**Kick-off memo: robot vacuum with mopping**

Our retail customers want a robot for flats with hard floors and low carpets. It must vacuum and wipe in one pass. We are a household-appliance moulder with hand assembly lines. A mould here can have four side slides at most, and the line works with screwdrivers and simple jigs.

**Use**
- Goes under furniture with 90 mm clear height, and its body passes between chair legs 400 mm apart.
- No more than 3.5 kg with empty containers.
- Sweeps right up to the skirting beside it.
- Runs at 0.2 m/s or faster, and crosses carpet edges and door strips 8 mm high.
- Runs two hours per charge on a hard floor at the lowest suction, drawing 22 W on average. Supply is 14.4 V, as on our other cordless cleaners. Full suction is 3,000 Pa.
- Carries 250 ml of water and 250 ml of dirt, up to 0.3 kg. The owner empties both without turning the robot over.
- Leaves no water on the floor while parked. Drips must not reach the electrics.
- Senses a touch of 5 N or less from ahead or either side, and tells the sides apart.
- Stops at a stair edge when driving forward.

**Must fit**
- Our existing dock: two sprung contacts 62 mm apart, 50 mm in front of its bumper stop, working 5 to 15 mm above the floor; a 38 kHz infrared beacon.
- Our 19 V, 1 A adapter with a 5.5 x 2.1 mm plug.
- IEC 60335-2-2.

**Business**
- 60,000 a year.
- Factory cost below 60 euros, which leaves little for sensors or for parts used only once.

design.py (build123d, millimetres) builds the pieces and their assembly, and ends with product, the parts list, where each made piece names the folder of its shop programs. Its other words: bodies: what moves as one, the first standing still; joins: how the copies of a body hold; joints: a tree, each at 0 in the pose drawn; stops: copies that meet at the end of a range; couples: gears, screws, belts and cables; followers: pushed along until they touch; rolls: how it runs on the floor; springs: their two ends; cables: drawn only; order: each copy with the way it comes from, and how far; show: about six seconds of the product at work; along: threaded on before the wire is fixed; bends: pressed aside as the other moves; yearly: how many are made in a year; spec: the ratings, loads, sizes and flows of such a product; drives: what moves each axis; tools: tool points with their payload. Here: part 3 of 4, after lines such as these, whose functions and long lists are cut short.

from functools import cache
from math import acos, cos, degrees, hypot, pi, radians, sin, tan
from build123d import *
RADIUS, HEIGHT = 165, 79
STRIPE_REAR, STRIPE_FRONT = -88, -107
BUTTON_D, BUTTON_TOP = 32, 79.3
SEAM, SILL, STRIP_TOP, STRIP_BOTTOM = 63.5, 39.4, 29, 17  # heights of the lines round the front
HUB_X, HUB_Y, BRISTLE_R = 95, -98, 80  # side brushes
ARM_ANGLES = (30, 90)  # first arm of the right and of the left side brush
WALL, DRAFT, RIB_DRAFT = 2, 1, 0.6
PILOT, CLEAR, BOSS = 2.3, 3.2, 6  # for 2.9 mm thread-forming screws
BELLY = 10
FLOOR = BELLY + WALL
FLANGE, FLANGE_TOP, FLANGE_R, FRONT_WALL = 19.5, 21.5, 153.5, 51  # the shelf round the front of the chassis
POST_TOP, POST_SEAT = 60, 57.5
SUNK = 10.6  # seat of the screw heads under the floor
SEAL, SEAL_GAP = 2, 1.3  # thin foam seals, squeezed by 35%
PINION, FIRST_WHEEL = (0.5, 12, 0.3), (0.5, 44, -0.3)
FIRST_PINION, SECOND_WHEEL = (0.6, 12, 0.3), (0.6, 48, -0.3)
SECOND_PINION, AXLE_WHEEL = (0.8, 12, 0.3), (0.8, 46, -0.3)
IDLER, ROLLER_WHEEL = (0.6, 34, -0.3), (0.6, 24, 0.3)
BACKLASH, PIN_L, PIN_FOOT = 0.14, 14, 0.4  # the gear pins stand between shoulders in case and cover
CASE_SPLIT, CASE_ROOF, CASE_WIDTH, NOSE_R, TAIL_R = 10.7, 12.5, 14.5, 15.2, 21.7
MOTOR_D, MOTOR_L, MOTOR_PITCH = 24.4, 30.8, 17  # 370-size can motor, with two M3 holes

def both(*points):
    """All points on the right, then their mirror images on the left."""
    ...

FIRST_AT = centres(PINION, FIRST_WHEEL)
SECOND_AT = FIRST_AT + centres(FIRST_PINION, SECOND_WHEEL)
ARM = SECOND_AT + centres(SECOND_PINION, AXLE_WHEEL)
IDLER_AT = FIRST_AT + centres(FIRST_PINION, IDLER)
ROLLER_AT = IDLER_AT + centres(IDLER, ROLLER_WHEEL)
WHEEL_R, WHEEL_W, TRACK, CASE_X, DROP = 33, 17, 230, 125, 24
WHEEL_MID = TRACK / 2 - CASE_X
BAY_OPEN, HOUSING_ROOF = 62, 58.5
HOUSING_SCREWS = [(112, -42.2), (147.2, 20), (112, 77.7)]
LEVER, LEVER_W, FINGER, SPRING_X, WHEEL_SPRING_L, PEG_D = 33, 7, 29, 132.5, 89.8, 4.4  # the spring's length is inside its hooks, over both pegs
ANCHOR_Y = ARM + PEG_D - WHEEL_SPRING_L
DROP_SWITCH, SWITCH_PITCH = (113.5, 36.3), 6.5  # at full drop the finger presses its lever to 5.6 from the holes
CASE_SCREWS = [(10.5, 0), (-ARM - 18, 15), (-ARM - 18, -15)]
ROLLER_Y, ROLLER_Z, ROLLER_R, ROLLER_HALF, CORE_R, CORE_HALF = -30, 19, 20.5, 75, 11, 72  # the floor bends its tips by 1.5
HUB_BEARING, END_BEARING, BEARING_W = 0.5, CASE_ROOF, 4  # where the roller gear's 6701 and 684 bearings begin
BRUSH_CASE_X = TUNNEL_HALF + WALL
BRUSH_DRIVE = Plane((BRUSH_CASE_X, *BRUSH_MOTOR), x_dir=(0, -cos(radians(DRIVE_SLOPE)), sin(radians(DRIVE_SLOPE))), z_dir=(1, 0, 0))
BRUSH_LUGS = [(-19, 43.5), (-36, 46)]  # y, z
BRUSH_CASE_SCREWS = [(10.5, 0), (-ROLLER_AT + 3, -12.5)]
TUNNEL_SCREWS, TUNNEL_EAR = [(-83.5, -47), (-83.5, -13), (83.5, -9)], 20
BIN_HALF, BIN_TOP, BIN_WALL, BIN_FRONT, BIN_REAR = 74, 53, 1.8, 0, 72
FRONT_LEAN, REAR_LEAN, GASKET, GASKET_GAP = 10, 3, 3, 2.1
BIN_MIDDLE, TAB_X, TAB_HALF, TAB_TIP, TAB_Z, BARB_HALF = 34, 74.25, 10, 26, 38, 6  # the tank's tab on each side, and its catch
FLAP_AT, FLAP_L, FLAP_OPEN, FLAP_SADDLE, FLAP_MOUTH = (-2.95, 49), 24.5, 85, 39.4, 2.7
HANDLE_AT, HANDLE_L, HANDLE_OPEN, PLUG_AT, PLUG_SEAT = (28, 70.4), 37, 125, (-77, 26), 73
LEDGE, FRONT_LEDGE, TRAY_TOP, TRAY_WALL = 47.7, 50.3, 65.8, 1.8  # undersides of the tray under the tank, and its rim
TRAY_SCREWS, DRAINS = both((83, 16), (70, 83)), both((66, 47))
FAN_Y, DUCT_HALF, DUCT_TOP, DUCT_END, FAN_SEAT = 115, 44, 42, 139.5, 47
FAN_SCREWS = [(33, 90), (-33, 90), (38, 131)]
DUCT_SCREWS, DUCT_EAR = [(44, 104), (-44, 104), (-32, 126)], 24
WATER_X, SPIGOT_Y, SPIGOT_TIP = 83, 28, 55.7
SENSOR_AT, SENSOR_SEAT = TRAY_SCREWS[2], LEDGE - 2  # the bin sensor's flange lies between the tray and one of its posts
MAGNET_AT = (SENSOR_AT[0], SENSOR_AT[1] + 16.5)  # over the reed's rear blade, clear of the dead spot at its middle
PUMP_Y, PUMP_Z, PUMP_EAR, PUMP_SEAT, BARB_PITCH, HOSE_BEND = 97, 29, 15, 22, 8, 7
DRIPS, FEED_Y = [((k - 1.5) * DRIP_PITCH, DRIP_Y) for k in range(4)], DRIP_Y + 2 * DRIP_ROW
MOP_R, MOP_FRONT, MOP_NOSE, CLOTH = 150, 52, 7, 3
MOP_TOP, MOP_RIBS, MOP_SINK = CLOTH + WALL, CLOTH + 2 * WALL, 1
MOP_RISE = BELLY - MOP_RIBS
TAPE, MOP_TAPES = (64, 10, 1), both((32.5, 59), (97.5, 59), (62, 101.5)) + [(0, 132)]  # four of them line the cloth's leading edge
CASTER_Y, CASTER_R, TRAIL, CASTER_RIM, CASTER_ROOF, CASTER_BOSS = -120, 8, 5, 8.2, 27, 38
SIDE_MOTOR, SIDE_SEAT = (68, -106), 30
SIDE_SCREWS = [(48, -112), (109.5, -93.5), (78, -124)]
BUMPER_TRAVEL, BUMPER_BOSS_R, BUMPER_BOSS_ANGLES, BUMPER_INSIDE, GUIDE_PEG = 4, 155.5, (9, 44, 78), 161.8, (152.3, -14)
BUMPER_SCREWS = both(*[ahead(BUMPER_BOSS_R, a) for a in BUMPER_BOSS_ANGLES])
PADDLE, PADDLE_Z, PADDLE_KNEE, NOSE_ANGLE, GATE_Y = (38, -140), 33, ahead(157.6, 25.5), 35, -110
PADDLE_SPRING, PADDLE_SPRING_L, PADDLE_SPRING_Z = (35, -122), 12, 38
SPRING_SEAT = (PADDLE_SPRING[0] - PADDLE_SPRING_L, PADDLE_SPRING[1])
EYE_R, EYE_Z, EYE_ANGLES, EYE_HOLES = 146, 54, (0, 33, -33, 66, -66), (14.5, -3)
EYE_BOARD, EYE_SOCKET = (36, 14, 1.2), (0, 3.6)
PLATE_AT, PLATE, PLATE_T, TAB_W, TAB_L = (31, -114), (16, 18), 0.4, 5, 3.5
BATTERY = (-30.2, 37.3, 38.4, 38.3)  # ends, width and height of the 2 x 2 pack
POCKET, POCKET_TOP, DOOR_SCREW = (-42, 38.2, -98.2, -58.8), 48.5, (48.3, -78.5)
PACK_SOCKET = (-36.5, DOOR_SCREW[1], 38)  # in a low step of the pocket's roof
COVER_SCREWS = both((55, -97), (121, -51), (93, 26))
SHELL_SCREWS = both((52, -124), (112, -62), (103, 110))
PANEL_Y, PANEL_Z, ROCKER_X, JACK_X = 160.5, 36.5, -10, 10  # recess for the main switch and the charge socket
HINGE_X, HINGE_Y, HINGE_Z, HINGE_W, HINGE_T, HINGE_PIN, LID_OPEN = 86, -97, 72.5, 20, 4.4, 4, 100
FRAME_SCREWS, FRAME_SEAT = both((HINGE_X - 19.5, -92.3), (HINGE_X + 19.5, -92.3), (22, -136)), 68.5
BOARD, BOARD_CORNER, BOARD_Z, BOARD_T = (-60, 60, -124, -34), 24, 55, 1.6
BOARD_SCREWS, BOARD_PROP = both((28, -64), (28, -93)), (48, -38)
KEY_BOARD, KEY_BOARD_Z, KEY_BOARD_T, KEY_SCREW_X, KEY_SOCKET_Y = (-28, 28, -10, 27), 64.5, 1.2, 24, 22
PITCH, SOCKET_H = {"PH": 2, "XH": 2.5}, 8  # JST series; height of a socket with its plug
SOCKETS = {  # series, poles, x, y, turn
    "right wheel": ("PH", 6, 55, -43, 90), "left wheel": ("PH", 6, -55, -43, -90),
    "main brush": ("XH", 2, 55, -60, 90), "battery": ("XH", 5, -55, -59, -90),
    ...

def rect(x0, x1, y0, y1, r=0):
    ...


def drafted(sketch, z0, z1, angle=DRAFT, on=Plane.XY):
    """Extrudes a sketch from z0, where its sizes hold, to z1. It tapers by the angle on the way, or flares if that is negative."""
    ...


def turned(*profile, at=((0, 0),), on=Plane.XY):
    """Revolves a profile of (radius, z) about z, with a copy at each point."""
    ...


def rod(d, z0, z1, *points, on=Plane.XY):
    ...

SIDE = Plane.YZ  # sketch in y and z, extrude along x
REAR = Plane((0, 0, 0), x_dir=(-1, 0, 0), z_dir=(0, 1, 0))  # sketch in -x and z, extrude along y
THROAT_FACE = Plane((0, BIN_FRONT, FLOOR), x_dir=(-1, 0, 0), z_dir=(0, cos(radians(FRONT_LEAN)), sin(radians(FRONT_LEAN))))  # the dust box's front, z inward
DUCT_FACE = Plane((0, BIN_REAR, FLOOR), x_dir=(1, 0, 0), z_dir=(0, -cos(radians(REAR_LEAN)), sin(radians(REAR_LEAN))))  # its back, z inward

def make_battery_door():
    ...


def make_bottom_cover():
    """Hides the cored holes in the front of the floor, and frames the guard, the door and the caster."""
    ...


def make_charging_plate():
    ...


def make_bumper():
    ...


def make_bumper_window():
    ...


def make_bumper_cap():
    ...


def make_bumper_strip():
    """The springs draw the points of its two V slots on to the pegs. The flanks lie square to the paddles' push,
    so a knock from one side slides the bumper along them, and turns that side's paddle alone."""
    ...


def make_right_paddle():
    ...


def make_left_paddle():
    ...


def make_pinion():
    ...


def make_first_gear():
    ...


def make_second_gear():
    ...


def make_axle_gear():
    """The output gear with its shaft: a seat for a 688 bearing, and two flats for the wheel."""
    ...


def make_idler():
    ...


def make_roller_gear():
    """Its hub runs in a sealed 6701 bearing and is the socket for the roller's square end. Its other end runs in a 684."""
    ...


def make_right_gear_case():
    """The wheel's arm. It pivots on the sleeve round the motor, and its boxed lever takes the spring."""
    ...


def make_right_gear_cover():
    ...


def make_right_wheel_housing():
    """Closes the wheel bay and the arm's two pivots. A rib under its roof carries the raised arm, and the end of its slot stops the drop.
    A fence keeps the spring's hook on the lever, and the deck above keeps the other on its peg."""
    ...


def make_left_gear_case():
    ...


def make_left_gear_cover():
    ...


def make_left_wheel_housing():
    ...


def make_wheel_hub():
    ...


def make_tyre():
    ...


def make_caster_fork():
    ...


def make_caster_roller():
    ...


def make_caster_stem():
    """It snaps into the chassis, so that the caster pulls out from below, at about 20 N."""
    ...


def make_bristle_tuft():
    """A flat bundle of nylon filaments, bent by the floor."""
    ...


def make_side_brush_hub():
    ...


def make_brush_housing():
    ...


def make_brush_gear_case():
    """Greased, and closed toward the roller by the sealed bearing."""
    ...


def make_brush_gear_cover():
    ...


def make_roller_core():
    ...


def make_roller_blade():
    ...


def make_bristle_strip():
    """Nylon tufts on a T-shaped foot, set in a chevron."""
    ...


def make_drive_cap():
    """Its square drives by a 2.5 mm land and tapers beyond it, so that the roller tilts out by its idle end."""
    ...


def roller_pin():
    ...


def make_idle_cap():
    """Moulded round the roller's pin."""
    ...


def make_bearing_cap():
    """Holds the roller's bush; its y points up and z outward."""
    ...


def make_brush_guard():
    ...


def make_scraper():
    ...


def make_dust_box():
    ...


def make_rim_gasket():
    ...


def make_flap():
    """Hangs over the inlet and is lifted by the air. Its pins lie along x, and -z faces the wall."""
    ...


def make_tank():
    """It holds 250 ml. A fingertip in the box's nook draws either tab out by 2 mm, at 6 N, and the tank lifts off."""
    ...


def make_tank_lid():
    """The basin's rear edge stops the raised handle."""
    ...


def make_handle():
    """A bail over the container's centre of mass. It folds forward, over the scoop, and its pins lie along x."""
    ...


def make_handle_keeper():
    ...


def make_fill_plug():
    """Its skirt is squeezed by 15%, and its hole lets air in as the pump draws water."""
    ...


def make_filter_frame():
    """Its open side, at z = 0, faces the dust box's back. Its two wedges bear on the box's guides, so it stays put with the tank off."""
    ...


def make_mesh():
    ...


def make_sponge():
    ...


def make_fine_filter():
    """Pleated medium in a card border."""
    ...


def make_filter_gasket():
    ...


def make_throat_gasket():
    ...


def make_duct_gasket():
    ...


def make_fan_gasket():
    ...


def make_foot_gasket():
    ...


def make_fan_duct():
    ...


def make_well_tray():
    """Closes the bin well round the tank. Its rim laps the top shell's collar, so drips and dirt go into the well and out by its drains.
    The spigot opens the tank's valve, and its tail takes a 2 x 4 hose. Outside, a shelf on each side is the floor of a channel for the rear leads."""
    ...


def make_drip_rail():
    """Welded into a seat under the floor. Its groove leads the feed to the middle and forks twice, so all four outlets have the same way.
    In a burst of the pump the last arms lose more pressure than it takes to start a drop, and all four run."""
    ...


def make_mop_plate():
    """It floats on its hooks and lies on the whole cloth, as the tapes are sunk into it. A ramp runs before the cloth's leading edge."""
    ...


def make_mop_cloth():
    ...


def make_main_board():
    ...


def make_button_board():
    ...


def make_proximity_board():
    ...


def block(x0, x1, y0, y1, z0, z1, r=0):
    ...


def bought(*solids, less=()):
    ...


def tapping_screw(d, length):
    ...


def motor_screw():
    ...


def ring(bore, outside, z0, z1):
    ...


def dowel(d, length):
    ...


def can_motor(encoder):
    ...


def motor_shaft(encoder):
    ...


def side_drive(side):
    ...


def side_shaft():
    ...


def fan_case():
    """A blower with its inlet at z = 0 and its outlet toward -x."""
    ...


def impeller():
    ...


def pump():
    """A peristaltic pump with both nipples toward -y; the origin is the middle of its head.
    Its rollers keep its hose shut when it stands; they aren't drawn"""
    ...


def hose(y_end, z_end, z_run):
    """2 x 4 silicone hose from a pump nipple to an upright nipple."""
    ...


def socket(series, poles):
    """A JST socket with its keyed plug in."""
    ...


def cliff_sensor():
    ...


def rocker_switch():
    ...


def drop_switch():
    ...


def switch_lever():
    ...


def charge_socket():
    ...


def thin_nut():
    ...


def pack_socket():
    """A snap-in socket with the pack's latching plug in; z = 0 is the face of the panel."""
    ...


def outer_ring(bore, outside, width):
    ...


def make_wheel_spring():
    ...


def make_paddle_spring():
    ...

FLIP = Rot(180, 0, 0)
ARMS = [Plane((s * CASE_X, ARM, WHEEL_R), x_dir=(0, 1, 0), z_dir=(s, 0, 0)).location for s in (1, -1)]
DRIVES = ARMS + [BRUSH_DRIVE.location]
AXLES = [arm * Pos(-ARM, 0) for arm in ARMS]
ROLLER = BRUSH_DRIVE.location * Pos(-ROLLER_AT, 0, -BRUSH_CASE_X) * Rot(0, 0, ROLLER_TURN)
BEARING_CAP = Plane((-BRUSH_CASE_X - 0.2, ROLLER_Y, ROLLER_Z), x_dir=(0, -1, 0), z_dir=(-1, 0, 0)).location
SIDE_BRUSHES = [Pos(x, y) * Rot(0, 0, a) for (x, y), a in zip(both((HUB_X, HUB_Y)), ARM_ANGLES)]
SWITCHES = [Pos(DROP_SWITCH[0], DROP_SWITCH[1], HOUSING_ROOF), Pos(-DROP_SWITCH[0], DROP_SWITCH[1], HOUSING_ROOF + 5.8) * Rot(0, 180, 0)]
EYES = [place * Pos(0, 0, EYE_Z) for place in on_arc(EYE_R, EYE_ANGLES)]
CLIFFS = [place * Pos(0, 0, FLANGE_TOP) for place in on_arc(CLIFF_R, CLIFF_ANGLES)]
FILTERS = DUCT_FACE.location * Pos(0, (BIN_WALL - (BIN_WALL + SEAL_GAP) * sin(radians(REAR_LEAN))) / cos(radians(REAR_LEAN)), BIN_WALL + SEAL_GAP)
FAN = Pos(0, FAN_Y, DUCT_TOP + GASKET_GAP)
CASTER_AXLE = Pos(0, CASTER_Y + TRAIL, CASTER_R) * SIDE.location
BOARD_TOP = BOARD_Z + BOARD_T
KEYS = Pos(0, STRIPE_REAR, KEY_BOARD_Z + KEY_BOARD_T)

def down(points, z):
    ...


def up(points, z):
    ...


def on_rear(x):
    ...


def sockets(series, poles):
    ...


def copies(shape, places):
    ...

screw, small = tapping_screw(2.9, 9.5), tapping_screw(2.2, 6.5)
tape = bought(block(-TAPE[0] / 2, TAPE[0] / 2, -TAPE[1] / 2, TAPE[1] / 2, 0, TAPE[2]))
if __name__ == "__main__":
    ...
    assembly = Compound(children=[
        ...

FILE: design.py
        Location() * make_bumper(),  # Bumper-1
        Location() * make_bumper_window(),  # Bumper window-1
        Location() * make_bumper_cap(),  # Bumper cap-1
        Location() * make_bumper_strip(),  # Bumper strip-1
        Pos(*PADDLE, PADDLE_Z) * make_right_paddle(),  # Right paddle-1
        Pos(-PADDLE[0], PADDLE[1], PADDLE_Z) * make_left_paddle(),  # Left paddle-1
        *copies(make_paddle_spring(), [Pos(x, SPRING_SEAT[1], PADDLE_SPRING_Z) * SIDE.location for x in (SPRING_SEAT[0], -PADDLE_SPRING[0])]),  # Paddle spring
        *copies(ring(3.2, 7, 0, 0.5), down(both(PADDLE), PADDLE_Z + 4.2)),  # Paddle washer
        ARMS[0] * make_right_gear_case(),  # Right gear case-1
        ARMS[1] * FLIP * make_left_gear_case(),  # Left gear case-1
        ARMS[0] * make_right_gear_cover(),  # Right gear cover-1
        ARMS[1] * FLIP * make_left_gear_cover(),  # Left gear cover-1
        Location() * make_right_wheel_housing(),  # Right wheel housing-1
        Location() * make_left_wheel_housing(),  # Left wheel housing-1
        *copies(can_motor(True), ARMS),  # Wheel motor
        *copies(motor_shaft(True), ARMS),  # Wheel motor rotor
        *copies(make_pinion(), DRIVES),  # Pinion
        *copies(make_first_gear(), [drive * Pos(-FIRST_AT, 0) for drive in DRIVES]),  # First gear
        *copies(make_second_gear(), [arm * Pos(-SECOND_AT, 0) for arm in ARMS]),  # Second gear
        *copies(make_axle_gear(), AXLES),  # Axle gear
        *copies(dowel(2, PIN_L), [drive * Pos(-x, 0, PIN_FOOT) for drive, second in zip(DRIVES, (SECOND_AT, SECOND_AT, IDLER_AT)) for x in (FIRST_AT, second)]),  # Gear pin
        *copies(outer_ring(11, 16, 5), [axle * Pos(0, 0, -4) for axle in AXLES]),  # Bearing outer ring
        *copies(ring(8, 10.6, 0, 5), [axle * Pos(0, 0, -4) for axle in AXLES]),  # Bearing inner ring
        *copies(make_wheel_hub(), AXLES),  # Wheel hub
        *copies(make_tyre(), AXLES),  # Tyre
        *copies(make_wheel_spring(), [place * REAR.location for place in down(both((SPRING_X, ANCHOR_Y - PEG_D / 2)), WHEEL_R + LEVER)]),  # Wheel spring
        *copies(drop_switch(), SWITCHES),  # Drop switch
        *copies(switch_lever(), SWITCHES),  # Drop switch lever
        Pos(0, CASTER_Y) * make_caster_fork(),  # Caster fork-1
        CASTER_AXLE * make_caster_roller(),  # Caster roller-1
        CASTER_AXLE * Pos(0, 0, -9) * dowel(3, 18),  # Caster axle-1
        Pos(0, CASTER_Y) * make_caster_stem(),  # Caster stem-1
        Pos(0, CASTER_Y, CASTER_ROOF - 0.8) * ring(4.3, 9, 0, 0.8),  # Caster washer-1
        Pos(HUB_X, HUB_Y) * side_drive(1),  # Right side gearmotor-1
        Pos(-HUB_X, HUB_Y) * side_drive(-1),  # Left side gearmotor-1
        *copies(side_shaft(), SIDE_BRUSHES),  # Side gearmotor shaft
        *copies(make_side_brush_hub(), SIDE_BRUSHES),  # Side brush hub
        *copies(make_bristle_tuft(), [brush * Rot(0, 0, a) for brush in SIDE_BRUSHES for a in (0, 120, 240)]),  # Bristle tuft
        Location() * make_brush_housing(),  # Brush housing-1
        DRIVES[2] * make_brush_gear_case(),  # Brush gear case-1
        DRIVES[2] * make_brush_gear_cover(),  # Brush gear cover-1
        DRIVES[2] * can_motor(False),  # Brush motor-1
        DRIVES[2] * motor_shaft(False),  # Brush motor rotor-1
        DRIVES[2] * Pos(-IDLER_AT, 0) * make_idler(),  # Idler-1
        ROLLER * Pos(0, 0, BRUSH_CASE_X) * make_roller_gear(),  # Roller gear-1
        DRIVES[2] * Pos(-ROLLER_AT, 0, HUB_BEARING) * outer_ring(14, 18, BEARING_W),  # Hub bearing outer ring-1
        DRIVES[2] * Pos(-ROLLER_AT, 0, HUB_BEARING) * ring(12, 13.6, 0, BEARING_W),  # Hub bearing inner ring-1
        DRIVES[2] * Pos(-ROLLER_AT, 0, END_BEARING) * outer_ring(6, 9, BEARING_W),  # End bearing outer ring-1
        DRIVES[2] * Pos(-ROLLER_AT, 0, END_BEARING) * ring(4, 5.6, 0, BEARING_W),  # End bearing inner ring-1
        ROLLER * make_roller_core(),  # Roller core-1
        *copies(make_roller_blade(), [ROLLER * Rot(0, 0, a) for a in (0, 180)]),  # Roller blade
        *copies(make_bristle_strip(), [ROLLER * Rot(0, 0, a) for a in (90, 270)]),  # Bristle strip
        ROLLER * Pos(0, 0, CORE_HALF) * make_drive_cap(),  # Drive cap-1
        ROLLER * FLIP * Pos(0, 0, CORE_HALF) * make_idle_cap(),  # Idle cap-1
        ROLLER * FLIP * Pos(0, 0, CORE_HALF) * roller_pin(),  # Roller pin-1
        BEARING_CAP * make_bearing_cap(),  # Bearing cap-1
        BEARING_CAP * ring(3.05, 6, 0, 5),  # Roller bush-1
        Location() * make_brush_guard(),  # Brush guard-1
        SIDE.location * make_scraper(),  # Scraper-1
        Location() * make_dust_box(),  # Dust box-1
        Plane((0, *FLAP_AT), THROAT_FACE.x_dir, THROAT_FACE.z_dir).location * make_flap(),  # Flap-1
        FILTERS * make_filter_frame(),  # Filter frame-1
        FILTERS * make_mesh(),  # Mesh filter-1
        FILTERS * make_sponge(),  # Sponge filter-1
        FILTERS * make_fine_filter(),  # Fine filter-1
        FILTERS * Pos(0, 0, -SEAL) * make_filter_gasket(),  # Filter gasket-1
        Pos(0, 0, BIN_TOP - SEAL) * make_rim_gasket(),  # Rim gasket-1
        Location() * make_tank(),  # Tank-1
        Location() * make_tank_lid(),  # Tank lid-1
        Pos(0, *HANDLE_AT) * make_handle(),  # Handle-1
        Location() * make_handle_keeper(),  # Handle keeper-1
        Pos(*PLUG_AT, PLUG_SEAT) * make_fill_plug(),  # Fill plug-1
        Pos(WATER_X, SPIGOT_Y, BIN_TOP) * bought(turned((1.75, -1.4), (5.5, -1.4), (5.5, 0), (4.3, 0), (4.3, BIN_WALL), (5, BIN_WALL), (4.2, 2.5), (1.75, 2.5))),  # Tank valve-1
        Pos(*MAGNET_AT, BIN_TOP - 3) * bought(rod(6, 0, 3)),  # Bin magnet-1
        THROAT_FACE.location * Pos(0, 0, -GASKET_GAP) * make_throat_gasket(),  # Throat gasket-1
        DUCT_FACE.location * Pos(0, 0, -GASKET_GAP) * make_duct_gasket(),  # Duct gasket-1
        Pos(0, FAN_Y, DUCT_TOP) * make_fan_gasket(),  # Fan gasket-1
        Pos(0, 0, FLOOR) * make_foot_gasket(),  # Foot gasket-1
        Location() * make_fan_duct(),  # Fan duct-1
        FAN * fan_case(),  # Fan-1
        FAN * impeller(),  # Fan impeller-1
        Location() * make_well_tray(),  # Well tray-1
        Pos(WATER_X, PUMP_Y, PUMP_Z) * pump(),  # Pump-1
        Pos(WATER_X, 0) * hose(SPIGOT_Y, LEDGE - 0.3, PUMP_Z + BARB_PITCH / 2),  # Suction hose-1
        Pos(WATER_X, 0) * hose(FEED_Y, FLOOR + 0.3, PUMP_Z - BARB_PITCH / 2),  # Feed hose-1
        Location() * make_drip_rail(),  # Drip rail-1
        Location() * make_mop_plate(),  # Mop plate-1
        *copies(tape, down(MOP_TAPES, CLOTH + TAPE[2])),  # Hook tape
        *copies(tape, down(MOP_TAPES, CLOTH)),  # Loop tape
        Location() * make_mop_cloth(),  # Mop cloth-1
        Pos(0, DOOR_SCREW[1], (BELLY + POCKET_TOP) / 2) * bought(drafted(rect(-BATTERY[2] / 2, BATTERY[2] / 2, -BATTERY[3] / 2, BATTERY[3] / 2, 9), *BATTERY[:2], 0, SIDE)),  # Battery-1
        Pos(*PACK_SOCKET) * pack_socket(),  # Battery socket-1
        Location() * make_battery_door(),  # Battery door-1
        Location() * make_bottom_cover(),  # Bottom cover-1
        *copies(make_charging_plate(), down(both(PLATE_AT), BELLY - PLATE_T)),  # Charging plate
        on_rear(ROCKER_X) * rocker_switch(),  # Main switch-1
        on_rear(JACK_X) * charge_socket(),  # Charge socket-1
        on_rear(JACK_X) * Pos(0, 0, -6.26) * thin_nut(),  # Socket nut-1
        Pos(0, 0, BOARD_Z) * make_main_board(),  # Main board-1
        *copies(socket("PH", 2), sockets("PH", 2)),  # Socket PH2
        *copies(socket("PH", 3), sockets("PH", 3)),  # Socket PH3
        *copies(socket("PH", 4), sockets("PH", 4)),  # Socket PH4
        *copies(socket("PH", 5), sockets("PH", 5) + [eye * Pos(*EYE_SOCKET, EYE_BOARD[2]) for eye in EYES]),  # Socket PH5
        *copies(socket("PH", 6), sockets("PH", 6)),  # Socket PH6
        *copies(socket("XH", 2), sockets("XH", 2)),  # Socket XH2
        *copies(socket("XH", 4), sockets("XH", 4)),  # Socket XH4
        *copies(socket("XH", 5), sockets("XH", 5)),  # Socket XH5
        *copies(socket("XH", 6), sockets("XH", 6)),  # Socket XH6

        *copies(bought(block(-3.2, 3.2, -6.75, 6.75, -10.8, 0), less=[block(-4, 4, -2.5, 2.5, -11, -2.5)]), down(both((PADDLE[0], GATE_Y)), BOARD_Z)),  # Bumper gate
        *copies(make_proximity_board(), EYES),  # Proximity board
        KEYS * Pos(0, 0, -KEY_BOARD_T) * make_button_board(),  # Button board-1
        KEYS * bought(block(-3, 3, -3, 3, 0, 3.5), less=[rod(4.4, 1, 2.8), rod(3.5, 2, 4)]),  # Key switch-1
        KEYS * bought(rod(4.3, 1.3, 2.8), rod(3.4, 2, 6.5), block(-1.22, 1.22, -1.22, 1.22, 6, 10.3)),  # Key stem-1
        KEYS * Pos(0, KEY_SOCKET_Y) * bought(block(-4.95, 4.95, -3, 4.6, 0, 4.8)),  # Key socket-1
        *copies(cliff_sensor(), CLIFFS),  # Cliff sensor
        Pos(*SENSOR_AT, SENSOR_SEAT) * bought(block(-3.3, 3.3, -3.5, 5, 0, 2, 1), block(-3.3, 3.3, 4, 19, -1.2, 2, 1), less=[rod(CLEAR, -1, 3)]),  # Bin sensor-1
        *copies(screw, up(SHELL_SCREWS, POST_SEAT)),  # Shell screw
        *copies(screw, down(both(*HOUSING_SCREWS), WHEEL_R + 2.5)),  # Housing screw
        *copies(screw, down(both(*SIDE_SCREWS), SIDE_SEAT + WALL)),  # Side drive screw
        *copies(screw, down(TUNNEL_SCREWS, TUNNEL_EAR + WALL)),  # Brush unit screw
        *copies(screw, [SIDE.location * Pos(y, z, BRUSH_CASE_X + WALL) for y, z in BRUSH_LUGS]),  # Brush drive screw
        *copies(screw, [axle * Pos(0, 0, -15.5) * FLIP for axle in AXLES]),  # Wheel screw
        *copies(screw, down(DUCT_SCREWS, DUCT_EAR + WALL)),  # Duct screw
        *copies(screw, down(FAN_SCREWS, FAN_SEAT + WALL)),  # Fan screw
        *copies(screw, down([(WATER_X + s * PUMP_EAR, PUMP_Y) for s in (1, -1)], PUMP_SEAT + WALL) + down(TRAY_SCREWS, LEDGE + TRAY_WALL)),  # Well screw
        *copies(screw, up(both(DOOR_SCREW) + COVER_SCREWS, SUNK)),  # Floor screw
        *copies(screw, down(both(PADDLE), PADDLE_Z + 4.7)),  # Paddle screw
        *copies(small, [drive * place for drive, points in zip(DRIVES, (CASE_SCREWS, CASE_SCREWS, BRUSH_CASE_SCREWS)) for place in down(points, CASE_ROOF)]),  # Cover screw
        *copies(small, down(BOARD_SCREWS, BOARD_TOP) + [eye * Pos(*EYE_HOLES, EYE_BOARD[2]) for eye in EYES]),  # Board screw
        *copies(small, up(both((KEY_SCREW_X, STRIPE_REAR)), KEY_BOARD_Z)),  # Key screw
        *copies(screw, up(FRAME_SCREWS, FRAME_SEAT - WALL)),  # Frame screw
        *copies(tapping_screw(2.2, 9.5), up(BUMPER_SCREWS, STRIP_BOTTOM)),  # Strip screw
        *copies(tapping_screw(1.9, 13), down(both((DROP_SWITCH[0] - SWITCH_PITCH / 2, DROP_SWITCH[1])), HOUSING_ROOF + 5.8)),  # Switch screw
        *copies(motor_screw(), [drive * Pos(0, s * MOTOR_PITCH / 2, WALL) for drive in DRIVES for s in (1, -1)]),  # Motor screw
    ])


# The product

X, Y, Z = (1, 0, 0), (0, 1, 0), (0, 0, 1)
LEFT, FRONT, BELOW = (-1, 0, 0), (0, -1, 0), (0, 0, -1)
SIDES = [(1, "right", "Right", 1), (2, "left", "Left", -1)]
BLACK, SILVER, GOLD, WHITE, CLEAR_GREY = "#1d1d1f plastic", "#c6c5ce paint", "#d8bf9f paint", "white plastic", "clear"


def some(name, first, last=None):
    return [f"{name}-{k}" for k in range(first, (last or first) + 1)]


def ones(*names):
    return [f"{name}-1" for name in names]


def made(material, finish, *names, **more):
    return {name: {"folder": name.lower().replace(" ", "_"), "material": material, "finish": finish, **more} for name in names}


def unit(sold_as, finish, material, grams, **more):
    return {"bought": sold_as, "finish": finish, "material": material, "grams": grams, **more}


def put(names, way=Z, travel=70):
    return {"put": [names] if isinstance(names, str) else names, "from": list(way), "travel": travel}


def first(name):
    return {"put": [name]}


def group(name, *steps):
    return {"group": name, "steps": list(steps)}


def hinge(name, on, at, axis, **more):
    return {"name": name, "type": "hinge", "on": on, "moves": name, "at": list(at), "axis": list(axis), **more}


def slide(name, at, axis, travel, **more):
    return {"name": name, "type": "slide", "on": "chassis", "moves": name, "at": list(at), "axis": list(axis), "range": [0, travel], **more}


def meshes(follows, drive, follower, driver, between):
    return {"follows": follows, "drive": drive, "ratio": -driver[1] / follower[1], "between": between}


def point(place, x=0, y=0, z=0):
    return [round(v, 2) for v in (place * Pos(x, y, z)).position]


SOCKET_KINDS = sorted({place[:2] for place in SOCKETS.values()})
motor_threads = [{"male": False, "d": 3, "pitch": 0.5, "from": [0, s * MOTOR_PITCH / 2, 0], "to": [0, s * MOTOR_PITCH / 2, -3.7]} for s in (1, -1)]
WHEEL_MOTOR, BRUSH_MOTOR_NAME = "DC motor RK-370 14.4 V 4200 rpm 3 W with Hall encoder", "DC motor RK-370 14.4 V 8000 rpm 6 W"
GEARMOTOR, BLOWER = "side brush gear motor RF-500 14.4 V 1 W 40:1 150 rpm", "brushless fan motor with blower 14.4 V 28 W 3000 Pa with driver"
MICROSWITCH, TACTILE, VELCRO = "microswitch D2F with leaf lever 30 V 1 A", "tactile switch 6 x 6 x 10 square stem 12 V 50 mA", "hook and loop tape 10 x 64, 2 mm mated"
HUB_BEARING_NAME = "sealed ball bearing 6701-2RS 12 x 18 x 4"
pieces = {
    **made("PC-ABS", BLACK, "Chassis", "Bottom cover", "Lid frame", "Front frame", "Hinge arm", "Bumper", "Bumper strip", "Right gear case", "Left gear case", "Right gear cover", "Left gear cover",
           "Right wheel housing", "Left wheel housing", "Brush housing", "Brush gear case", "Brush gear cover", "Fan duct", "Well tray", "Drip rail", "Battery door"),
    **made("PC-ABS", "#3a3a3d plastic", "Wheel hub", "Mop plate", "Brush guard"),
    **made("PC-ABS", SILVER, "Top shell", "Bumper cap"),
    **made("PC", GOLD, "Lid panel", "Front panel"),
    **made("PC", "#c4b49c paint", "Button"),
    **made("PC", "#2a2a2e plastic", "Bumper window"),
    **made("PC", CLEAR_GREY, "Dust box", "Tank", "Tank lid", "Handle keeper"),
    **made("ABS", "#5b9bd5 plastic", "Handle", "Filter frame"),
    **made("ABS", BLACK, "Drive cap", "Idle cap"),
    **made("PP", "#5b9bd5 plastic", "Flap"),
    **made("ABS", "#e2b713 plastic", "Roller core"),
    **made("acetal (POM)", WHITE, "Pinion", "Second gear", "Idler"),
    **made("acetal (POM)", BLACK, "Right paddle", "Left paddle", "Caster fork", "Bearing cap"),
    **made("PA6", "#e6dfc8 plastic", "First gear", "Axle gear", "Roller gear", "Caster roller"),
    **made("TPU", "black rubber", "Tyre", "Side brush hub"),
    **made("rubber EPDM", "dark grey rubber", "Roller blade", "Scraper"),
    **made("silicone", "#5b9bd5 rubber", "Fill plug"),
    **made("foam", "dark grey foam", "Throat gasket", "Duct gasket", "Fan gasket", "Foot gasket", "Rim gasket", "Filter gasket", "Sponge filter"),
    **made("fabric", "light grey fabric", "Mesh filter"),
    **made("fabric", "#8fc1ea fabric", "Mop cloth"),
    **made("spring steel", "steel", "Wheel spring", "Paddle spring"),
    **made("cold-heading steel C10C", "zinc steel", "Caster stem"),
    **made("brass C260", "nickel", "Charging plate", set=True),
    **made("FR4", "green", "Main board", "Button board", "Proximity board"),
    "Wheel motor": unit(WHEEL_MOTOR, "zinc steel", "steel", 42, threads=motor_threads), "Wheel motor rotor": unit(WHEEL_MOTOR, "steel", "steel", 18),
    "Brush motor": unit(BRUSH_MOTOR_NAME, "zinc steel", "steel", 42, threads=motor_threads), "Brush motor rotor": unit(BRUSH_MOTOR_NAME, "steel", "steel", 16),
    "Right side gearmotor": unit(GEARMOTOR, "grey plastic", "ABS", 66), "Left side gearmotor": unit(GEARMOTOR, "grey plastic", "ABS", 66), "Side gearmotor shaft": unit(GEARMOTOR, WHITE, "acetal (POM)", 2),
    "Fan": unit(BLOWER, "dark grey plastic", "PBT-GF30", 105), "Fan impeller": unit(BLOWER, "grey plastic", "PBT-GF30", 40),
    "Pump": unit("micro peristaltic water pump 12 V 1 W 40 ml/min", WHITE, "PP", 28),
    "Battery": unit("lithium-ion battery pack 4S 18650 14.4 V 3200 mAh with protection board and thermistor", "#2a6fd0 plastic", "PVC", 205),
    "Drop switch": unit(MICROSWITCH, BLACK, "PBT-GF30", 0.6), "Drop switch lever": unit(MICROSWITCH, "steel", "stainless spring steel 301", 0.1, flexible=True),
    "Key switch": unit(TACTILE, BLACK, "PA6", 0.3), "Key stem": unit(TACTILE, BLACK, "PA6", 0.1),
    "Main switch": unit("rocker switch KCD11 125 V 6 A", BLACK, "PA6", 2),
    "Charge socket": {"bought": "JACK 5.5x2.1"}, "Socket nut": {"bought": "ISO4035 M8x1"},
    "Cliff sensor": unit("infrared drop sensor module 3.3 V, snap-in", BLACK, "PC", 3),
    "Bin sensor": unit("reed sensor with flange 30 V 0.5 A", BLACK, "ABS", 2), "Bin magnet": {"bought": "MAGNET 6x3"},
    "Bumper gate": unit("slotted infrared gate ITR9608", BLACK, "PC", 0.6),
    "Push latch": unit("push-push latch, snap-in", BLACK, "acetal (POM)", 1.5),
    **{f"Socket {s}{n}": unit(f"JST {s} {n}-pole socket with plug", WHITE, "PA6", 0.25 * n) for s, n in SOCKET_KINDS},
    "Battery socket": unit("JST SM 5-pole panel socket with latching plug", BLACK, "PA6", 2),
    "Key socket": unit("JST PH 4-pole side-entry socket with plug", WHITE, "PA6", 1),
    "Bristle tuft": unit("nylon filament bundle, 0.2 mm bristles", BLACK, "PA6", 0.4, flexible=True),
    "Bristle strip": unit("nylon strip brush on a T foot, 144 long", BLACK, "PA6", 3.5, flexible=True),
    "Fine filter": unit("pleated H12 filter panel 105 x 35 x 8", "white paper", "card", 9),
    "Tank valve": unit("self-sealing silicone slit valve for an 8 mm hole", "white rubber", "silicone", 0.3),
    "Suction hose": unit("silicone hose 2 x 4", "white rubber", "silicone", 0.8, tube=4), "Feed hose": unit("silicone hose 2 x 4", "white rubber", "silicone", 0.6, tube=4),
    "Hook tape": unit(VELCRO, "white fabric", "fabric", 0.3), "Loop tape": unit(VELCRO, "white fabric", "fabric", 0.3),
    "Roller bush": unit("sintered bronze bush 3 x 6 x 5", "bronze", "sintered bronze", 0.7),
    "Bearing outer ring": {"bought": "BEARING 688"}, "Bearing inner ring": {"bought": "BEARING 688"},
    "Hub bearing outer ring": unit(HUB_BEARING_NAME, "steel", "steel", 2.1), "Hub bearing inner ring": unit(HUB_BEARING_NAME, "steel", "steel", 1),
    "End bearing outer ring": {"bought": "BEARING 684"}, "End bearing inner ring": {"bought": "BEARING 684"},
    "Gear pin": {"bought": "ISO2338 2x14"}, "Caster axle": unit("knurled steel axle pin 3 x 18", "zinc steel", "steel", 1), "Roller pin": {"bought": "ISO2338 3x20"},
    "Caster washer": {"bought": "ISO7089 M4"}, "Paddle washer": {"bought": "ISO7089 M3"},
    **{f"{use} screw": {"bought": "TAPPING 2.9x9.5"} for use in ("Shell", "Housing", "Side drive", "Brush unit", "Brush drive", "Wheel", "Duct", "Fan", "Well", "Floor", "Paddle", "Frame")},
    **{f"{use} screw": {"bought": "TAPPING 2.2x6.5"} for use in ("Cover", "Board", "Key")},
    "Strip screw": {"bought": "TAPPING 2.2x9.5"}, "Switch screw": {"bought": "TAPPING 1.9x13"}, "Motor screw": {"bought": "ISO7045 M3x5"},  # with a locking patch
}

count = lambda series, poles: len(sockets(series, poles))
board_sockets = [name for kind in SOCKET_KINDS for name in some("Socket %s%d" % kind, 1, count(*kind))]
eye_sockets = some("Socket PH5", count("PH", 5) + 1, count("PH", 5) + len(EYES))
hook_tapes, loop_tapes = some("Hook tape", 1, len(MOP_TAPES)), some("Loop tape", 1, len(MOP_TAPES))
bodies = {
    "chassis": ["Chassis-1"],
    "bumper": ones("Bumper", "Bumper window", "Bumper cap", "Bumper strip") + some("Strip screw", 1, 6),
    "lid": ones("Lid frame", "Lid panel") + some("Hinge arm", 1, 2),
    "button": ones("Button", "Key stem"),
    "container": ones("Dust box", "Filter frame", "Mesh filter", "Sponge filter", "Fine filter", "Filter gasket", "Rim gasket", "Tank", "Tank lid", "Handle keeper", "Fill plug", "Tank valve", "Bin magnet"),
    "handle": ["Handle-1"], "flap": ["Flap-1"],
    "caster": ones("Caster fork", "Caster axle", "Caster stem", "Caster washer"), "caster roller": ["Caster roller-1"],
    "main brush": ones("Roller core", "Drive cap", "Idle cap", "Roller pin", "Roller gear", "Hub bearing inner ring", "End bearing inner ring") + some("Roller blade", 1, 2) + some("Bristle strip", 1, 2),
    "idler": ["Idler-1"], "brush first gear": ["First gear-3"], "brush rotor": ["Brush motor rotor-1", "Pinion-3"],
    "fan": ["Fan impeller-1"], "mop": ones("Mop plate", "Mop cloth") + hook_tapes + loop_tapes,
}
# The welds are ultrasonic; their energy directors melt into the seams and aren't drawn
# Panels, gaskets and hook tapes are stuck by their adhesive backing, and the charging plates' tabs are folded rather than staked
joins = [
    ["Lid panel-1", "Lid frame-1", "glue"], ["Front panel-1", "Front frame-1", "glue"], ["Push latch-1", "Top shell-1", "snap"], ["Key stem-1", "Button-1", "press"],
    ["Bumper cap-1", "Bumper-1", "glue"], ["Bumper window-1", "Bumper-1", "glue"], ["Bumper window-1", "Bumper cap-1", "glue"],
    ["Caster stem-1", "Caster fork-1", "press"], ["Caster axle-1", "Caster fork-1", "press"], ["Caster stem-1", "Chassis-1", "snap"],
    ["Drive cap-1", "Roller core-1", "glue"], ["Idle cap-1", "Roller core-1", "glue"], ["Idle cap-1", "Roller pin-1", "overmould"], ["Roller bush-1", "Bearing cap-1", "press"],
    ["Pinion-3", "Brush motor rotor-1", "press"],
    ["Hub bearing outer ring-1", "Brush gear case-1", "press"], ["Hub bearing inner ring-1", "Roller gear-1", "press"],
    ["End bearing outer ring-1", "Brush gear cover-1", "press"], ["End bearing inner ring-1", "Roller gear-1", "press"],
    ["Brush guard-1", "Chassis-1", "snap"], ["Scraper-1", "Brush guard-1", "glue"],
    ["Tank-1", "Dust box-1", "snap"], ["Flap-1", "Dust box-1", "snap"], ["Tank lid-1", "Tank-1", "weld"], ["Handle keeper-1", "Tank lid-1", "weld"], ["Fill plug-1", "Tank lid-1", "press"], ["Tank valve-1", "Tank-1", "press"],
    ["Bin magnet-1", "Tank-1", "glue"], ["Mesh filter-1", "Filter frame-1", "glue"], ["Fine filter-1", "Filter frame-1", "press"],
    ["Throat gasket-1", "Brush housing-1", "glue"], ["Duct gasket-1", "Fan duct-1", "glue"], ["Fan gasket-1", "Fan duct-1", "glue"],
    ["Foot gasket-1", "Chassis-1", "glue"], ["Rim gasket-1", "Tank-1", "glue"], ["Filter gasket-1", "Fine filter-1", "glue"],
    ["Suction hose-1", "Pump-1", "press"], ["Suction hose-1", "Well tray-1", "press"], ["Feed hose-1", "Pump-1", "press"], ["Feed hose-1", "Chassis-1", "press"],
    ["Drip rail-1", "Chassis-1", "weld"], ["Mop plate-1", "Chassis-1", "snap"], ["Main switch-1", "Chassis-1", "snap"], ["Battery socket-1", "Chassis-1", "snap"],
    ["Key switch-1", "Button board-1", "solder"], ["Key socket-1", "Button board-1", "solder"],
    *[[name, "Mop plate-1", "glue"] for name in hook_tapes], *[[name, "Mop cloth-1", "sew"] for name in loop_tapes],
    *[[name, "Chassis-1", "snap"] for name in some("Cliff sensor", 1, 3)],
    *[[name, "Main board-1", "solder"] for name in board_sockets + some("Bumper gate", 1, 2)],
    *[[name, board, "solder"] for name, board in zip(eye_sockets, some("Proximity board", 1, 5))],
]
joints = [
    # Hit from one side, the bumper also moves up to 2.7 sideways in its V slots; only its straight travel is a joint
    slide("bumper", (0, -RADIUS, SILL), Y, BUMPER_TRAVEL, holds_by="load"),
    # The push latch holds the lid shut and gives 1.5 when pressed; open, the lid leans past centre on its stop
    hinge("lid", "chassis", (0, HINGE_Y, HINGE_Z), X, range=[0, LID_OPEN], holds_by="hand"),
    slide("button", (0, STRIPE_REAR, BUTTON_TOP), BELOW, 0.3, holds_by=["Key stem-1", "Key switch-1"]),
    # Its weight, its two gaskets and the shut lid keep the container in
    slide("container", (0, BIN_MIDDLE, BIN_TOP), Z, 70, comes_out=True, holds_by="hand", after={"lid": LID_OPEN}),
    hinge("handle", "container", (0, *HANDLE_AT), LEFT, range=[0, HANDLE_OPEN], holds_by="hand", after={"lid": LID_OPEN}),
    hinge("flap", "container", (0, *FLAP_AT), X, range=[0, FLAP_OPEN], holds_by="load"),
    hinge("caster", "chassis", (0, CASTER_Y, CASTER_ROOF + 5), Z),
    hinge("caster roller", "caster", point(CASTER_AXLE), X),
    hinge("main brush", "chassis", point(ROLLER), X),
    hinge("idler", "chassis", point(DRIVES[2], -IDLER_AT, 0, 7), X),
    hinge("brush first gear", "chassis", point(DRIVES[2], -FIRST_AT, 0, 7), X),
    hinge("brush rotor", "chassis", point(DRIVES[2]), X),
    hinge("fan", "chassis", point(FAN, z=15), Z),
    # The mop lies on the floor by its weight, and follows it
    slide("mop", (0, MOP_TAPES[2][1], BELLY), Z, MOP_RISE, range=[-MOP_SINK, MOP_RISE], holds_by="load", lifted=True),
]
stops = [
    {"joint": "bumper", "at": 0, "between": ["Bumper strip-1", "Chassis-1"]}, {"joint": "bumper", "at": BUMPER_TRAVEL, "between": ["Bumper-1", "Chassis-1"]},
    {"joint": "lid", "at": 0, "between": ["Lid frame-1", "Push latch-1"]}, {"joint": "lid", "at": LID_OPEN, "between": ["Hinge arm-1", "Front frame-1"]},
    {"joint": "button", "at": 0, "between": ["Key stem-1", "Key switch-1"]}, {"joint": "button", "at": 0.3, "between": ["Key stem-1", "Key switch-1"]},
    {"joint": "container", "at": 0, "between": ["Dust box-1", "Chassis-1"]},
    {"joint": "handle", "at": 0, "between": ["Handle-1", "Tank lid-1"]}, {"joint": "handle", "at": HANDLE_OPEN, "between": ["Handle-1", "Tank lid-1"]},
    {"joint": "flap", "at": 0, "between": ["Flap-1", "Dust box-1"]}, {"joint": "flap", "at": FLAP_OPEN, "between": ["Flap-1", "Tank-1"]},
    *[{"joint": "mop", "at": at, "between": ["Mop plate-1", "Chassis-1"]} for at in (-MOP_SINK, MOP_RISE)],
]
couples = [
    meshes("idler", "main brush", IDLER, ROLLER_WHEEL, ["Idler-1", "Roller gear-1"]),
    meshes("brush first gear", "idler", FIRST_PINION, IDLER, ["First gear-3", "Idler-1"]),
    meshes("brush rotor", "brush first gear", PINION, FIRST_WHEEL, ["Pinion-3", "First gear-3"]),
]
drives = [
    {"joint": "main brush", "by": ["Brush motor-1", "Brush motor rotor-1"], "rated": 0.03, "peak": 0.06, "speed": 6540, "brake": False},
    {"joint": "fan", "by": ["Fan-1", "Fan impeller-1"], "rated": 0.01, "peak": 0.015, "speed": 108000, "brake": False},
]
followers, springs, bends, built_aside = [], [], [], []


def gear_case_steps(n, case, motor, rotor, out):
    return [first(case), put([motor, rotor], [-v for v in out], 45), put(some("Motor screw", 2 * n - 1, 2 * n), out, 20), put(f"Pinion-{n}", out, 20), put(some("Gear pin", 2 * n - 1, 2 * n), out, 20)]


for n, side, Side, s in SIDES:
    arm, wheel, second, gear, rotor, brush, paddle = (f"{side} {name}" for name in ("arm", "wheel", "second gear", "first gear", "rotor", "side brush", "paddle"))
    case, cover, housing, lever = ones(f"{Side} gear case", f"{Side} gear cover", f"{Side} wheel housing", f"{Side} paddle")
    motor, shaft, pinion, first_gear, second_gear, axle, outer, inner, hub, tyre, side_shaft_name, side_hub = (f"{name}-{n}" for name in (
        "Wheel motor", "Wheel motor rotor", "Pinion", "First gear", "Second gear", "Axle gear", "Bearing outer ring", "Bearing inner ring", "Wheel hub", "Tyre", "Side gearmotor shaft", "Side brush hub"))
    pins, bristles, place, out, inward = some("Gear pin", 2 * n - 1, 2 * n), some("Bristle tuft", 3 * n - 2, 3 * n), ARMS[n - 1], (s, 0, 0), (-s, 0, 0)
    bodies |= {
        arm: [case, cover, motor, outer] + pins + some("Motor screw", 2 * n - 1, 2 * n) + some("Cover screw", 3 * n - 2, 3 * n),
        wheel: [axle, inner, hub, tyre, f"Wheel screw-{n}"], second: [second_gear], gear: [first_gear], rotor: [shaft, pinion],
        brush: [side_shaft_name, side_hub] + bristles, paddle: [lever],
    }
    joins += [[pinion, shaft, "press"], [outer, case, "press"], [inner, axle, "press"], [tyre, hub, "overmould"], [side_hub, side_shaft_name, "snap"], [f"Hinge arm-{n}", "Lid frame-1", "weld"],
              [f"Charging plate-{n}", "Chassis-1", "stake"], *[[side_hub, tuft, "overmould"] for tuft in bristles]]
    joints += [
        hinge(arm, "chassis", point(place), X, range=[0, DROP], lifted=True),
        hinge(wheel, arm, point(place, -ARM, 0, WHEEL_MID), X), hinge(second, arm, point(place, -SECOND_AT, 0, 7), X), hinge(gear, arm, point(place, -FIRST_AT, 0, 7), X), hinge(rotor, arm, point(place), X),
        hinge(brush, "chassis", (s * HUB_X, HUB_Y, FLANGE_TOP), (0, 0, -s)),
        hinge(paddle, "chassis", (s * PADDLE[0], PADDLE[1], PADDLE_Z + 2), (0, 0, s), range=[0, 4.5]),
    ]
    stops += [{"joint": arm, "at": at, "between": [case, housing]} for at in (0, DROP)]
    couples += [meshes(second, wheel, SECOND_PINION, AXLE_WHEEL, [second_gear, axle]), meshes(gear, second, FIRST_PINION, SECOND_WHEEL, [first_gear, second_gear]), meshes(rotor, gear, PINION, FIRST_WHEEL, [pinion, first_gear])]
    drives += [{"joint": wheel, "by": [motor, shaft], "rated": 0.1, "peak": 0.35, "speed": 445, "brake": False},
               {"joint": brush, "by": [f"{Side} side gearmotor-1", side_shaft_name], "rated": 0.03, "peak": 0.08, "speed": 900, "brake": False}]
    followers.append({"joint": paddle, "between": [lever, "Bumper-1"], "toward": -1})
    springs += [
        {"copy": f"Wheel spring-{n}", "from": ["chassis", [s * SPRING_X, ANCHOR_Y - PEG_D / 2, WHEEL_R + LEVER]], "to": [arm, [s * SPRING_X, ARM + PEG_D / 2, WHEEL_R + LEVER]]},
        {"copy": f"Paddle spring-{n}", "from": [paddle, [s * PADDLE_SPRING[0], PADDLE_SPRING[1], PADDLE_SPRING_Z]], "to": ["chassis", [s * SPRING_SEAT[0], SPRING_SEAT[1], PADDLE_SPRING_Z]]},
    ]
    bends += [[f"Drop switch lever-{n}", case], *[[tuft, other] for tuft in bristles for other in some("Roller blade", 1, 2) + some("Bristle strip", 1, 2)]]
    built_aside += [
        group(wheel, first(hub), put(tyre, inward, 25)),
        group(arm, *gear_case_steps(n, case, motor, shaft, out), put([outer, inner], inward, 10), put(axle, out, 30), put(first_gear, out, 20), put(second_gear, out, 20), put(cover, out, 10),
              put(some("Cover screw", 3 * n - 2, 3 * n), out, 15), put(f"@{wheel}", inward, 40), put(f"Wheel screw-{n}", inward, 20)),
        group(f"{side} housing", first(housing), put([f"Drop switch-{n}", f"Drop switch lever-{n}"], Z, 20), put(f"Switch screw-{n}", Z, 20)),
        group(brush, first(side_hub), *[put(tuft, [round(f(radians(ARM_ANGLES[n - 1] + 120 * k)), 3) for f in (cos, sin)] + [-0.11], 15) for k, tuft in enumerate(bristles)]),
    ]

# Tyres, side brush hubs and the idle cap are moulded over what they are put on here
order = [
    *built_aside,
    group("caster", first("Caster fork-1"), put("Caster stem-1", BELOW, 40), put("Caster roller-1", BELOW, 20), put("Caster axle-1", X, 30), put("Caster washer-1", Z, 20)),
    group("bearing cap", first("Bearing cap-1"), put("Roller bush-1", X, 10)),
    group("idle cap", first("Idle cap-1"), put("Roller pin-1", LEFT, 15)),
    group("roller", first("Roller core-1"), put(some("Roller blade", 1, 2) + some("Bristle strip", 1, 2), X, 150), put("Drive cap-1", X, 15), put("@idle cap", LEFT, 15), put("@bearing cap", LEFT, 15)),
    group("brush cover", first("Brush gear cover-1"), put(ones("End bearing outer ring", "End bearing inner ring"), LEFT, 10)),
    group("brush drive", *gear_case_steps(3, "Brush gear case-1", "Brush motor-1", "Brush motor rotor-1", X), put(ones("Hub bearing outer ring", "Hub bearing inner ring"), LEFT, 10),
          put("Roller gear-1", X, 20), put("First gear-3", X, 20), put("Idler-1", X, 20), put("@brush cover", X, 10), put(some("Cover screw", 7, 8), X, 15)),
    group("brush unit", first("Brush housing-1"), put("@roller", BELOW, 45), put("@brush drive", X, 45), put(some("Brush drive screw", 1, 2), X, 25), put("Throat gasket-1", Y, 15)),
    group("pump", first("Pump-1"), put(ones("Suction hose", "Feed hose"), FRONT, 15)),
    group("duct", first("Fan duct-1"), put("Duct gasket-1", FRONT, 10), put("Fan gasket-1", Z, 10)),
    group("main board", first("Main board-1"), put(board_sockets, Z, 15), put(some("Bumper gate", 1, 2), BELOW, 15)),
    *[group(f"eye {k}", first(f"Proximity board-{k}"), put(name, Z, 15)) for k, name in enumerate(eye_sockets, 1)],
    group("button board", first("Button board-1"), put(ones("Key switch", "Key stem"), Z, 15), put("Key socket-1", Z, 15)),
    group("lid", first("Lid frame-1"), put(some("Hinge arm", 1, 2), BELOW, 10), put("Lid panel-1", Z, 10)),
    group("top", first("Top shell-1"), put("Push latch-1", Z, 20), put("Button-1", BELOW, 25), put("@button board", BELOW, 25), put(some("Key screw", 1, 2), BELOW, 15),
          put("@lid", Z, 30), put("Front frame-1", Z, 15), put(some("Frame screw", 1, 6), BELOW, 20), put("Front panel-1", Z, 10)),
    group("bumper", first("Bumper-1"), put("Bumper window-1", Z, 30), put("Bumper cap-1", Z, 10)),
    group("filter", first("Filter frame-1"), *[put(name, [-v for v in DUCT_FACE.z_dir], 20) for name in ones("Mesh filter", "Sponge filter", "Fine filter", "Filter gasket")]),
    group("tank", first("Tank-1"), put("Tank valve-1", BELOW, 20), put("Bin magnet-1", BELOW, 20), put("Rim gasket-1", BELOW, 20), put("Tank lid-1", Z, 15), put("Handle-1", Z, 15), put("Handle keeper-1", Z, 15), put("Fill plug-1", Z, 15)),
    group("container", first("Dust box-1"), put("Flap-1", Z, 40), put("@filter", list(DUCT_FACE.y_dir), 45), put("@tank", Z, 35)),
    group("guard", first("Brush guard-1"), put("Scraper-1", BELOW, 10)),
    group("cloth", first("Mop cloth-1"), put(loop_tapes, Z, 10)),
    group("mop", first("Mop plate-1"), put(hook_tapes, BELOW, 10), put("@cloth", BELOW, 10)),
    first("Chassis-1"), put("Drip rail-1", BELOW, 10), put(some("Charging plate", 1, 2), BELOW, 15), put(some("Cliff sensor", 1, 3)),
    put(ones("Main switch", "Charge socket"), Y, 25), put("Socket nut-1", FRONT, 15),
    put("Battery socket-1", BELOW, 40), put("@caster", BELOW, 45),
    *[put([f"{Side} side gearmotor-1", f"Side gearmotor shaft-{n}"]) for n, side, Side, s in SIDES], put(some("Side drive screw", 1, 6)),
    put("@brush unit"), put(some("Brush unit screw", 1, 3)),
    put("@pump"), put(some("Well screw", 1, 2)),
    put("Foot gasket-1"), put("@duct"), put(some("Duct screw", 1, 3)), put(ones("Fan", "Fan impeller")), put(some("Fan screw", 1, 3)),
    put("@right arm"), put("@left arm"), put("@right housing"), put("@left housing"), put(some("Housing screw", 1, 6)), put(some("Wheel spring", 1, 2), Z, 15),
    put("Bin sensor-1"), put("Well tray-1"), put(some("Well screw", 3, 6)),
    put(ones("Right paddle", "Left paddle")), put(some("Paddle washer", 1, 2)), put(some("Paddle screw", 1, 2)), put(some("Paddle spring", 1, 2)),
    put("@main board"), *[put(f"@eye {k}") for k in range(1, 6)], put(some("Board screw", 1, 9)),
    put("@container"), put("@top"), put(some("Shell screw", 1, 6), BELOW),
    put("@bumper", FRONT, 175), put("Bumper strip-1", BELOW, 35), put(some("Strip screw", 1, 6), BELOW, 30),
    put("Battery-1", BELOW, 50), put("Battery door-1", BELOW, 15), put("Bottom cover-1", BELOW, 15), put(some("Floor screw", 1, 8), BELOW, 25),
    put("@guard", BELOW, 30), put("@right side brush", BELOW, 15), put("@left side brush", BELOW, 15), put("@mop", BELOW, 30),
]


def twin(start, out, row, d, colours, *way, end, into, apart, on="chassis", normal=Z):
    """A pair of wires from two poles of a plug, through the points of their way, to two terminals that lie so far apart."""
    points = [Vector(start), *map(Vector, way), Vector(end)]
    beside = [(after - before).cross(Vector(normal)).normalized() * 0.55 * d for before, after in zip(points, points[2:])]
    offsets = [row if row.dot(beside[0]) > 0 else -row, *beside, Vector(apart) / (2 if Vector(apart).dot(beside[-1]) > 0 else -2)]
    wires = []
    for side, colour in zip((1, -1), colours.split()):
        head, *middle, tail = ([round(v, 2) for v in p + side * offset] for p, offset in zip(points, offsets))
        wires.append({"d": d, "finish": f"{colour} rubber", "through": [["chassis", head, list(out)], *[["chassis", p] for p in middle], [on, tail, list(into)]]})
    return wires


def leads(start, *way, **ends):
    """Such a pair from a socket of the main board."""
    series, poles, x, y, turn = SOCKETS[start]
    return twin((x, y, BOARD_TOP + SOCKET_H), Z, Vector(PITCH[series] / 2, 0).rotate(Axis.Z, turn), *way, **ends)


def channel(side, z):
    """The way round the well tray and along its shelf, beside a wheel housing."""
    return [(side * x, y, z) for x, y in ((83, -29), (92.5, -26), (99, -19), (100.9, -9), (100.9, 8), (100.9, 27), (100.9, 46), (100.9, 62), (99, 72), (93, 81))]


def to_eye(k):
    return {"end": point(EYES[k], *EYE_SOCKET, EYE_BOARD[2] + SOCKET_H), "into": BELOW, "apart": Plane(EYES[k]).x_dir * PITCH["PH"]}


def to_cliff(k):
    return {"end": point(CLIFFS[k], 0, 1, 11), "into": BELOW, "apart": Plane(CLIFFS[k]).x_dir * PITCH["PH"]}


# Rails:
#   BAT    14.4 V (16.8 V full), 6 A at most: the loads below add to 5.8 A with every motor at its peak. The battery's and the main switch's leads are on doubled
#          3 A contacts, behind a 6.3 A fuse. On a hard floor it gives 1.5 A, which the 46 Wh pack keeps up for two hours; at full suction 2.9 A, for one hour.
#   VIN    19 V, 1 A, from the two plates or the side socket, or else BAT, each through a diode. A MAX1873 step-down charger holds 0.6 A and then 16.8 V by itself,
#          and so wakes a flat pack. The controller reads its current, and can only stop it (full, or the thermistor hot or cold). The pack has its own protection.
#   3V3    3.3 V, 0.4 A: step-down converter from VIN, for controller, gyroscope, radio, encoders and sensors.
# Loads and inputs, by the socket of their lead:
#   right and left wheel  motor, 0.9 A peak, on a DRV8870 bridge that also brakes it; Hall encoder and drop switch to the controller
#   main brush            1.2 A peak, low-side switch with a shunt for carpet sensing
#   right and left brush  0.3 A peak each, on one low-side switch with a shunt, by which the controller stops a jammed brush
#   pump                  0.1 A, low-side switch, pulsed down to its 12 V; it runs in bursts of a second, for 1 to 4 ml a minute
#   fan                   2 A peak on 3 A contacts, its own driver, with speed command and tachometer
#   eyes and cliffs       five proximity boards and three drop sensors, pulsed emitters and analogue inputs; each board also has a 38 kHz receiver
#                         for the dock's beacon and the remote, on an input of its own. The bumper's gates are lit only while the robot runs.
#   keys, bin             start and stop button with its light; reed sensor. The button, a dropped wheel or a missing bin stops all motors.
#   switch                the main switch cuts BAT, and with it every drive
# Each lead is drawn as its supply pair; the thin signal cores and the doubled ones run with it
cables = [
    # The pack's lead, 100 long, lies in a loop beside it, so the pack is laid aside before its plug is pinched
    *twin(Vector(PACK_SOCKET) - (0, 0, 17), BELOW, Vector(0, 1.25), 1.6, "red black", (-38.5, -73.5, 15.5), (-39.5, -68.5, 22), (-39.5, -68.5, 30), (-36.5, -65, 35), (-33.5, -61.8, 30), (-33, -63, 19),
          (-33, -72, 13), (-33.5, -85, 13), (-34, -91, 20), end=(BATTERY[0] - 0.8, -91, 33), into=Z, apart=(0, 2, 0), normal=X),
    *leads("battery", 1.6, "red black", (-60, -60, 69.5), (-66, -64, 62), (-62, -72, 51), (-44, -78, 50), end=Vector(PACK_SOCKET) + (0, 0, 6), into=BELOW, apart=(0, 5, 0)),
    # The button's lead, 190 long, is plugged in with the top shell held up, and then lies in a loop over the main board
    *leads("keys", 1, "white grey", (6, -42, 69.8), (22, -46, 68.5), (40, -52, 68), (46, -72, 68), (46, -97, 68), (40, -104, 68), (34, -97, 68), (34, -72, 68), (30, -56, 68), (14, -52, 68), (3, -53.5, 68),
           end=point(KEYS, 0, KEY_SOCKET_Y + 4.6, 2.4), into=FRONT, apart=(2, 0, 0)),
    *leads("main brush", 1.3, "red black", (60, -58, 69), (66, -54, 62), (61, -53, 50), (48, -55, 43), end=point(DRIVES[2], 0, 0, -MOTOR_L - 2.3), into=FRONT, apart=BRUSH_DRIVE.y_dir * 17.5),
    *leads("fan", 1.4, "yellow black", (-26, -34, 70), (-60, -29.5, 66), *channel(-1, 55), (-78, 94, 59), (-50, 110, 63), end=(-15.5, FAN_Y, 63), into=X, apart=(0, 2, 0)),
    *leads("switch", 1.6, "red red", (-39, -34, 70), (-62, -31, 62), *channel(-1, 52), (-82, 98, 47), (-55, 127, 39), (-22, 138, 38), end=point(on_rear(ROCKER_X), 0, 0, -14), into=Y, apart=(5.1, 0, 0)),
    *leads("jack", 1.2, "red black", (39, -34, 70), (62, -29.5, 66), *channel(1, 55), (82, 100, 51), (58, 130, 41), (28, 145, 36.5), end=point(on_rear(JACK_X), -3, 0, -11.5), into=LEFT, apart=(0, 0, 2.6)),
    *leads("pump", 1.1, "blue black", (48, -35, 69.5), (66, -31, 62), *channel(1, 52), (89, 97, 49), (85, 115, 46), end=(WATER_X, PUMP_Y + 24, PUMP_Z + 7.6), into=BELOW, apart=(3, 0, 0)),
    *leads("bin", 1, "green green", (-48, -36, 69.5), (-64, -33, 60), (-76, -31, 48), (-85, -18, 44), (-85, 0, 45), end=(SENSOR_AT[0], SENSOR_AT[1] - 3.5, SENSOR_SEAT + 1), into=Y, apart=(2, 0, 0)),
    *leads("front eye", 1, "orange black", (0, -126, 69.7), (0, -136, 69), **to_eye(0)),
    *leads("front cliff", 1, "yellow black", (13, -125.5, 69.7), (11, -131, 62), (5, -136, 48), **to_cliff(0)),
]
for n, side, Side, s in SIDES:
    mirrored = lambda *points: [(s * x, y, z) for x, y, z in points]
    to_plate = mirrored((0, -130, 52), (20, -130, 48)) if s > 0 else mirrored((22, -130, 49))
    cables += [
        *leads(f"{side} wheel", 1.3, "orange brown", *mirrored((62, -42, 70), (78, -40, 63), (88, -34, 50), (92, -20, 44), (94, -3, 42), (95, 12, 40), (91.5, 30, 34)), end=point(ARMS[n - 1], -11, 0, -MOTOR_L - 3.5), into=Y, apart=(0, 0, 4), on=f"{side} arm"),
        *leads(f"{side} wheel", 1, "green black", *mirrored((62, -41, 69.5), (84, -34, 66), (97, -23, 62), (100.9, -9, 61), (100.9, 12, 61), (104, 22, 61.4)), end=point(SWITCHES[n - 1], -2.5, -5, 2.9), into=Y, apart=(5, 0, 0)),
        *leads(f"{side} brush", 1.1, "red black", *mirrored((59, -100, 68.5), (65, -105, 62)), end=(s * SIDE_MOTOR[0], SIDE_MOTOR[1], 52), into=BELOW, apart=(18, 0, 0)),
        *leads(f"{side} cliff", 1, "yellow black", *mirrored((59, -81.5, 69.7), (70, -72, 68), (96, -57, 62), (116, -52, 54), (129, -56, 43)), **to_cliff(n)),
        *leads(f"{side} outer eye", 1, "white black", *mirrored((61, -71, 69.8), (85, -60, 69), (110, -54, 69), (124, -56, 68.8)), **to_eye(n + 2)),
        *leads(f"{side} eye", 1, "white black", *mirrored((34, -118.5, 69.8), (52, -116.5, 69), (71, -118.5, 68.8)), **to_eye(n)),
        *leads("plates", 1.3, "red" if s > 0 else "black", (-14, -125, 69.2), (-14 + 2 * s, -129.5, 60), *to_plate, *mirrored((28.5, -129.5, 38), (30.5, -124, 24)),
               end=(s * PLATE_AT[0], PLATE_AT[1] - PLATE[1] / 2 + 2.2, FLOOR + PLATE_T), into=BELOW, apart=(0, 0, 0)),
    ]


def working(share):
    """The roller sweeps backward, up the scraper."""
    return {"right side brush": 1440 * share, "left side brush": 1440 * share, "main brush": 2160 * share, "fan": 7200 * share}
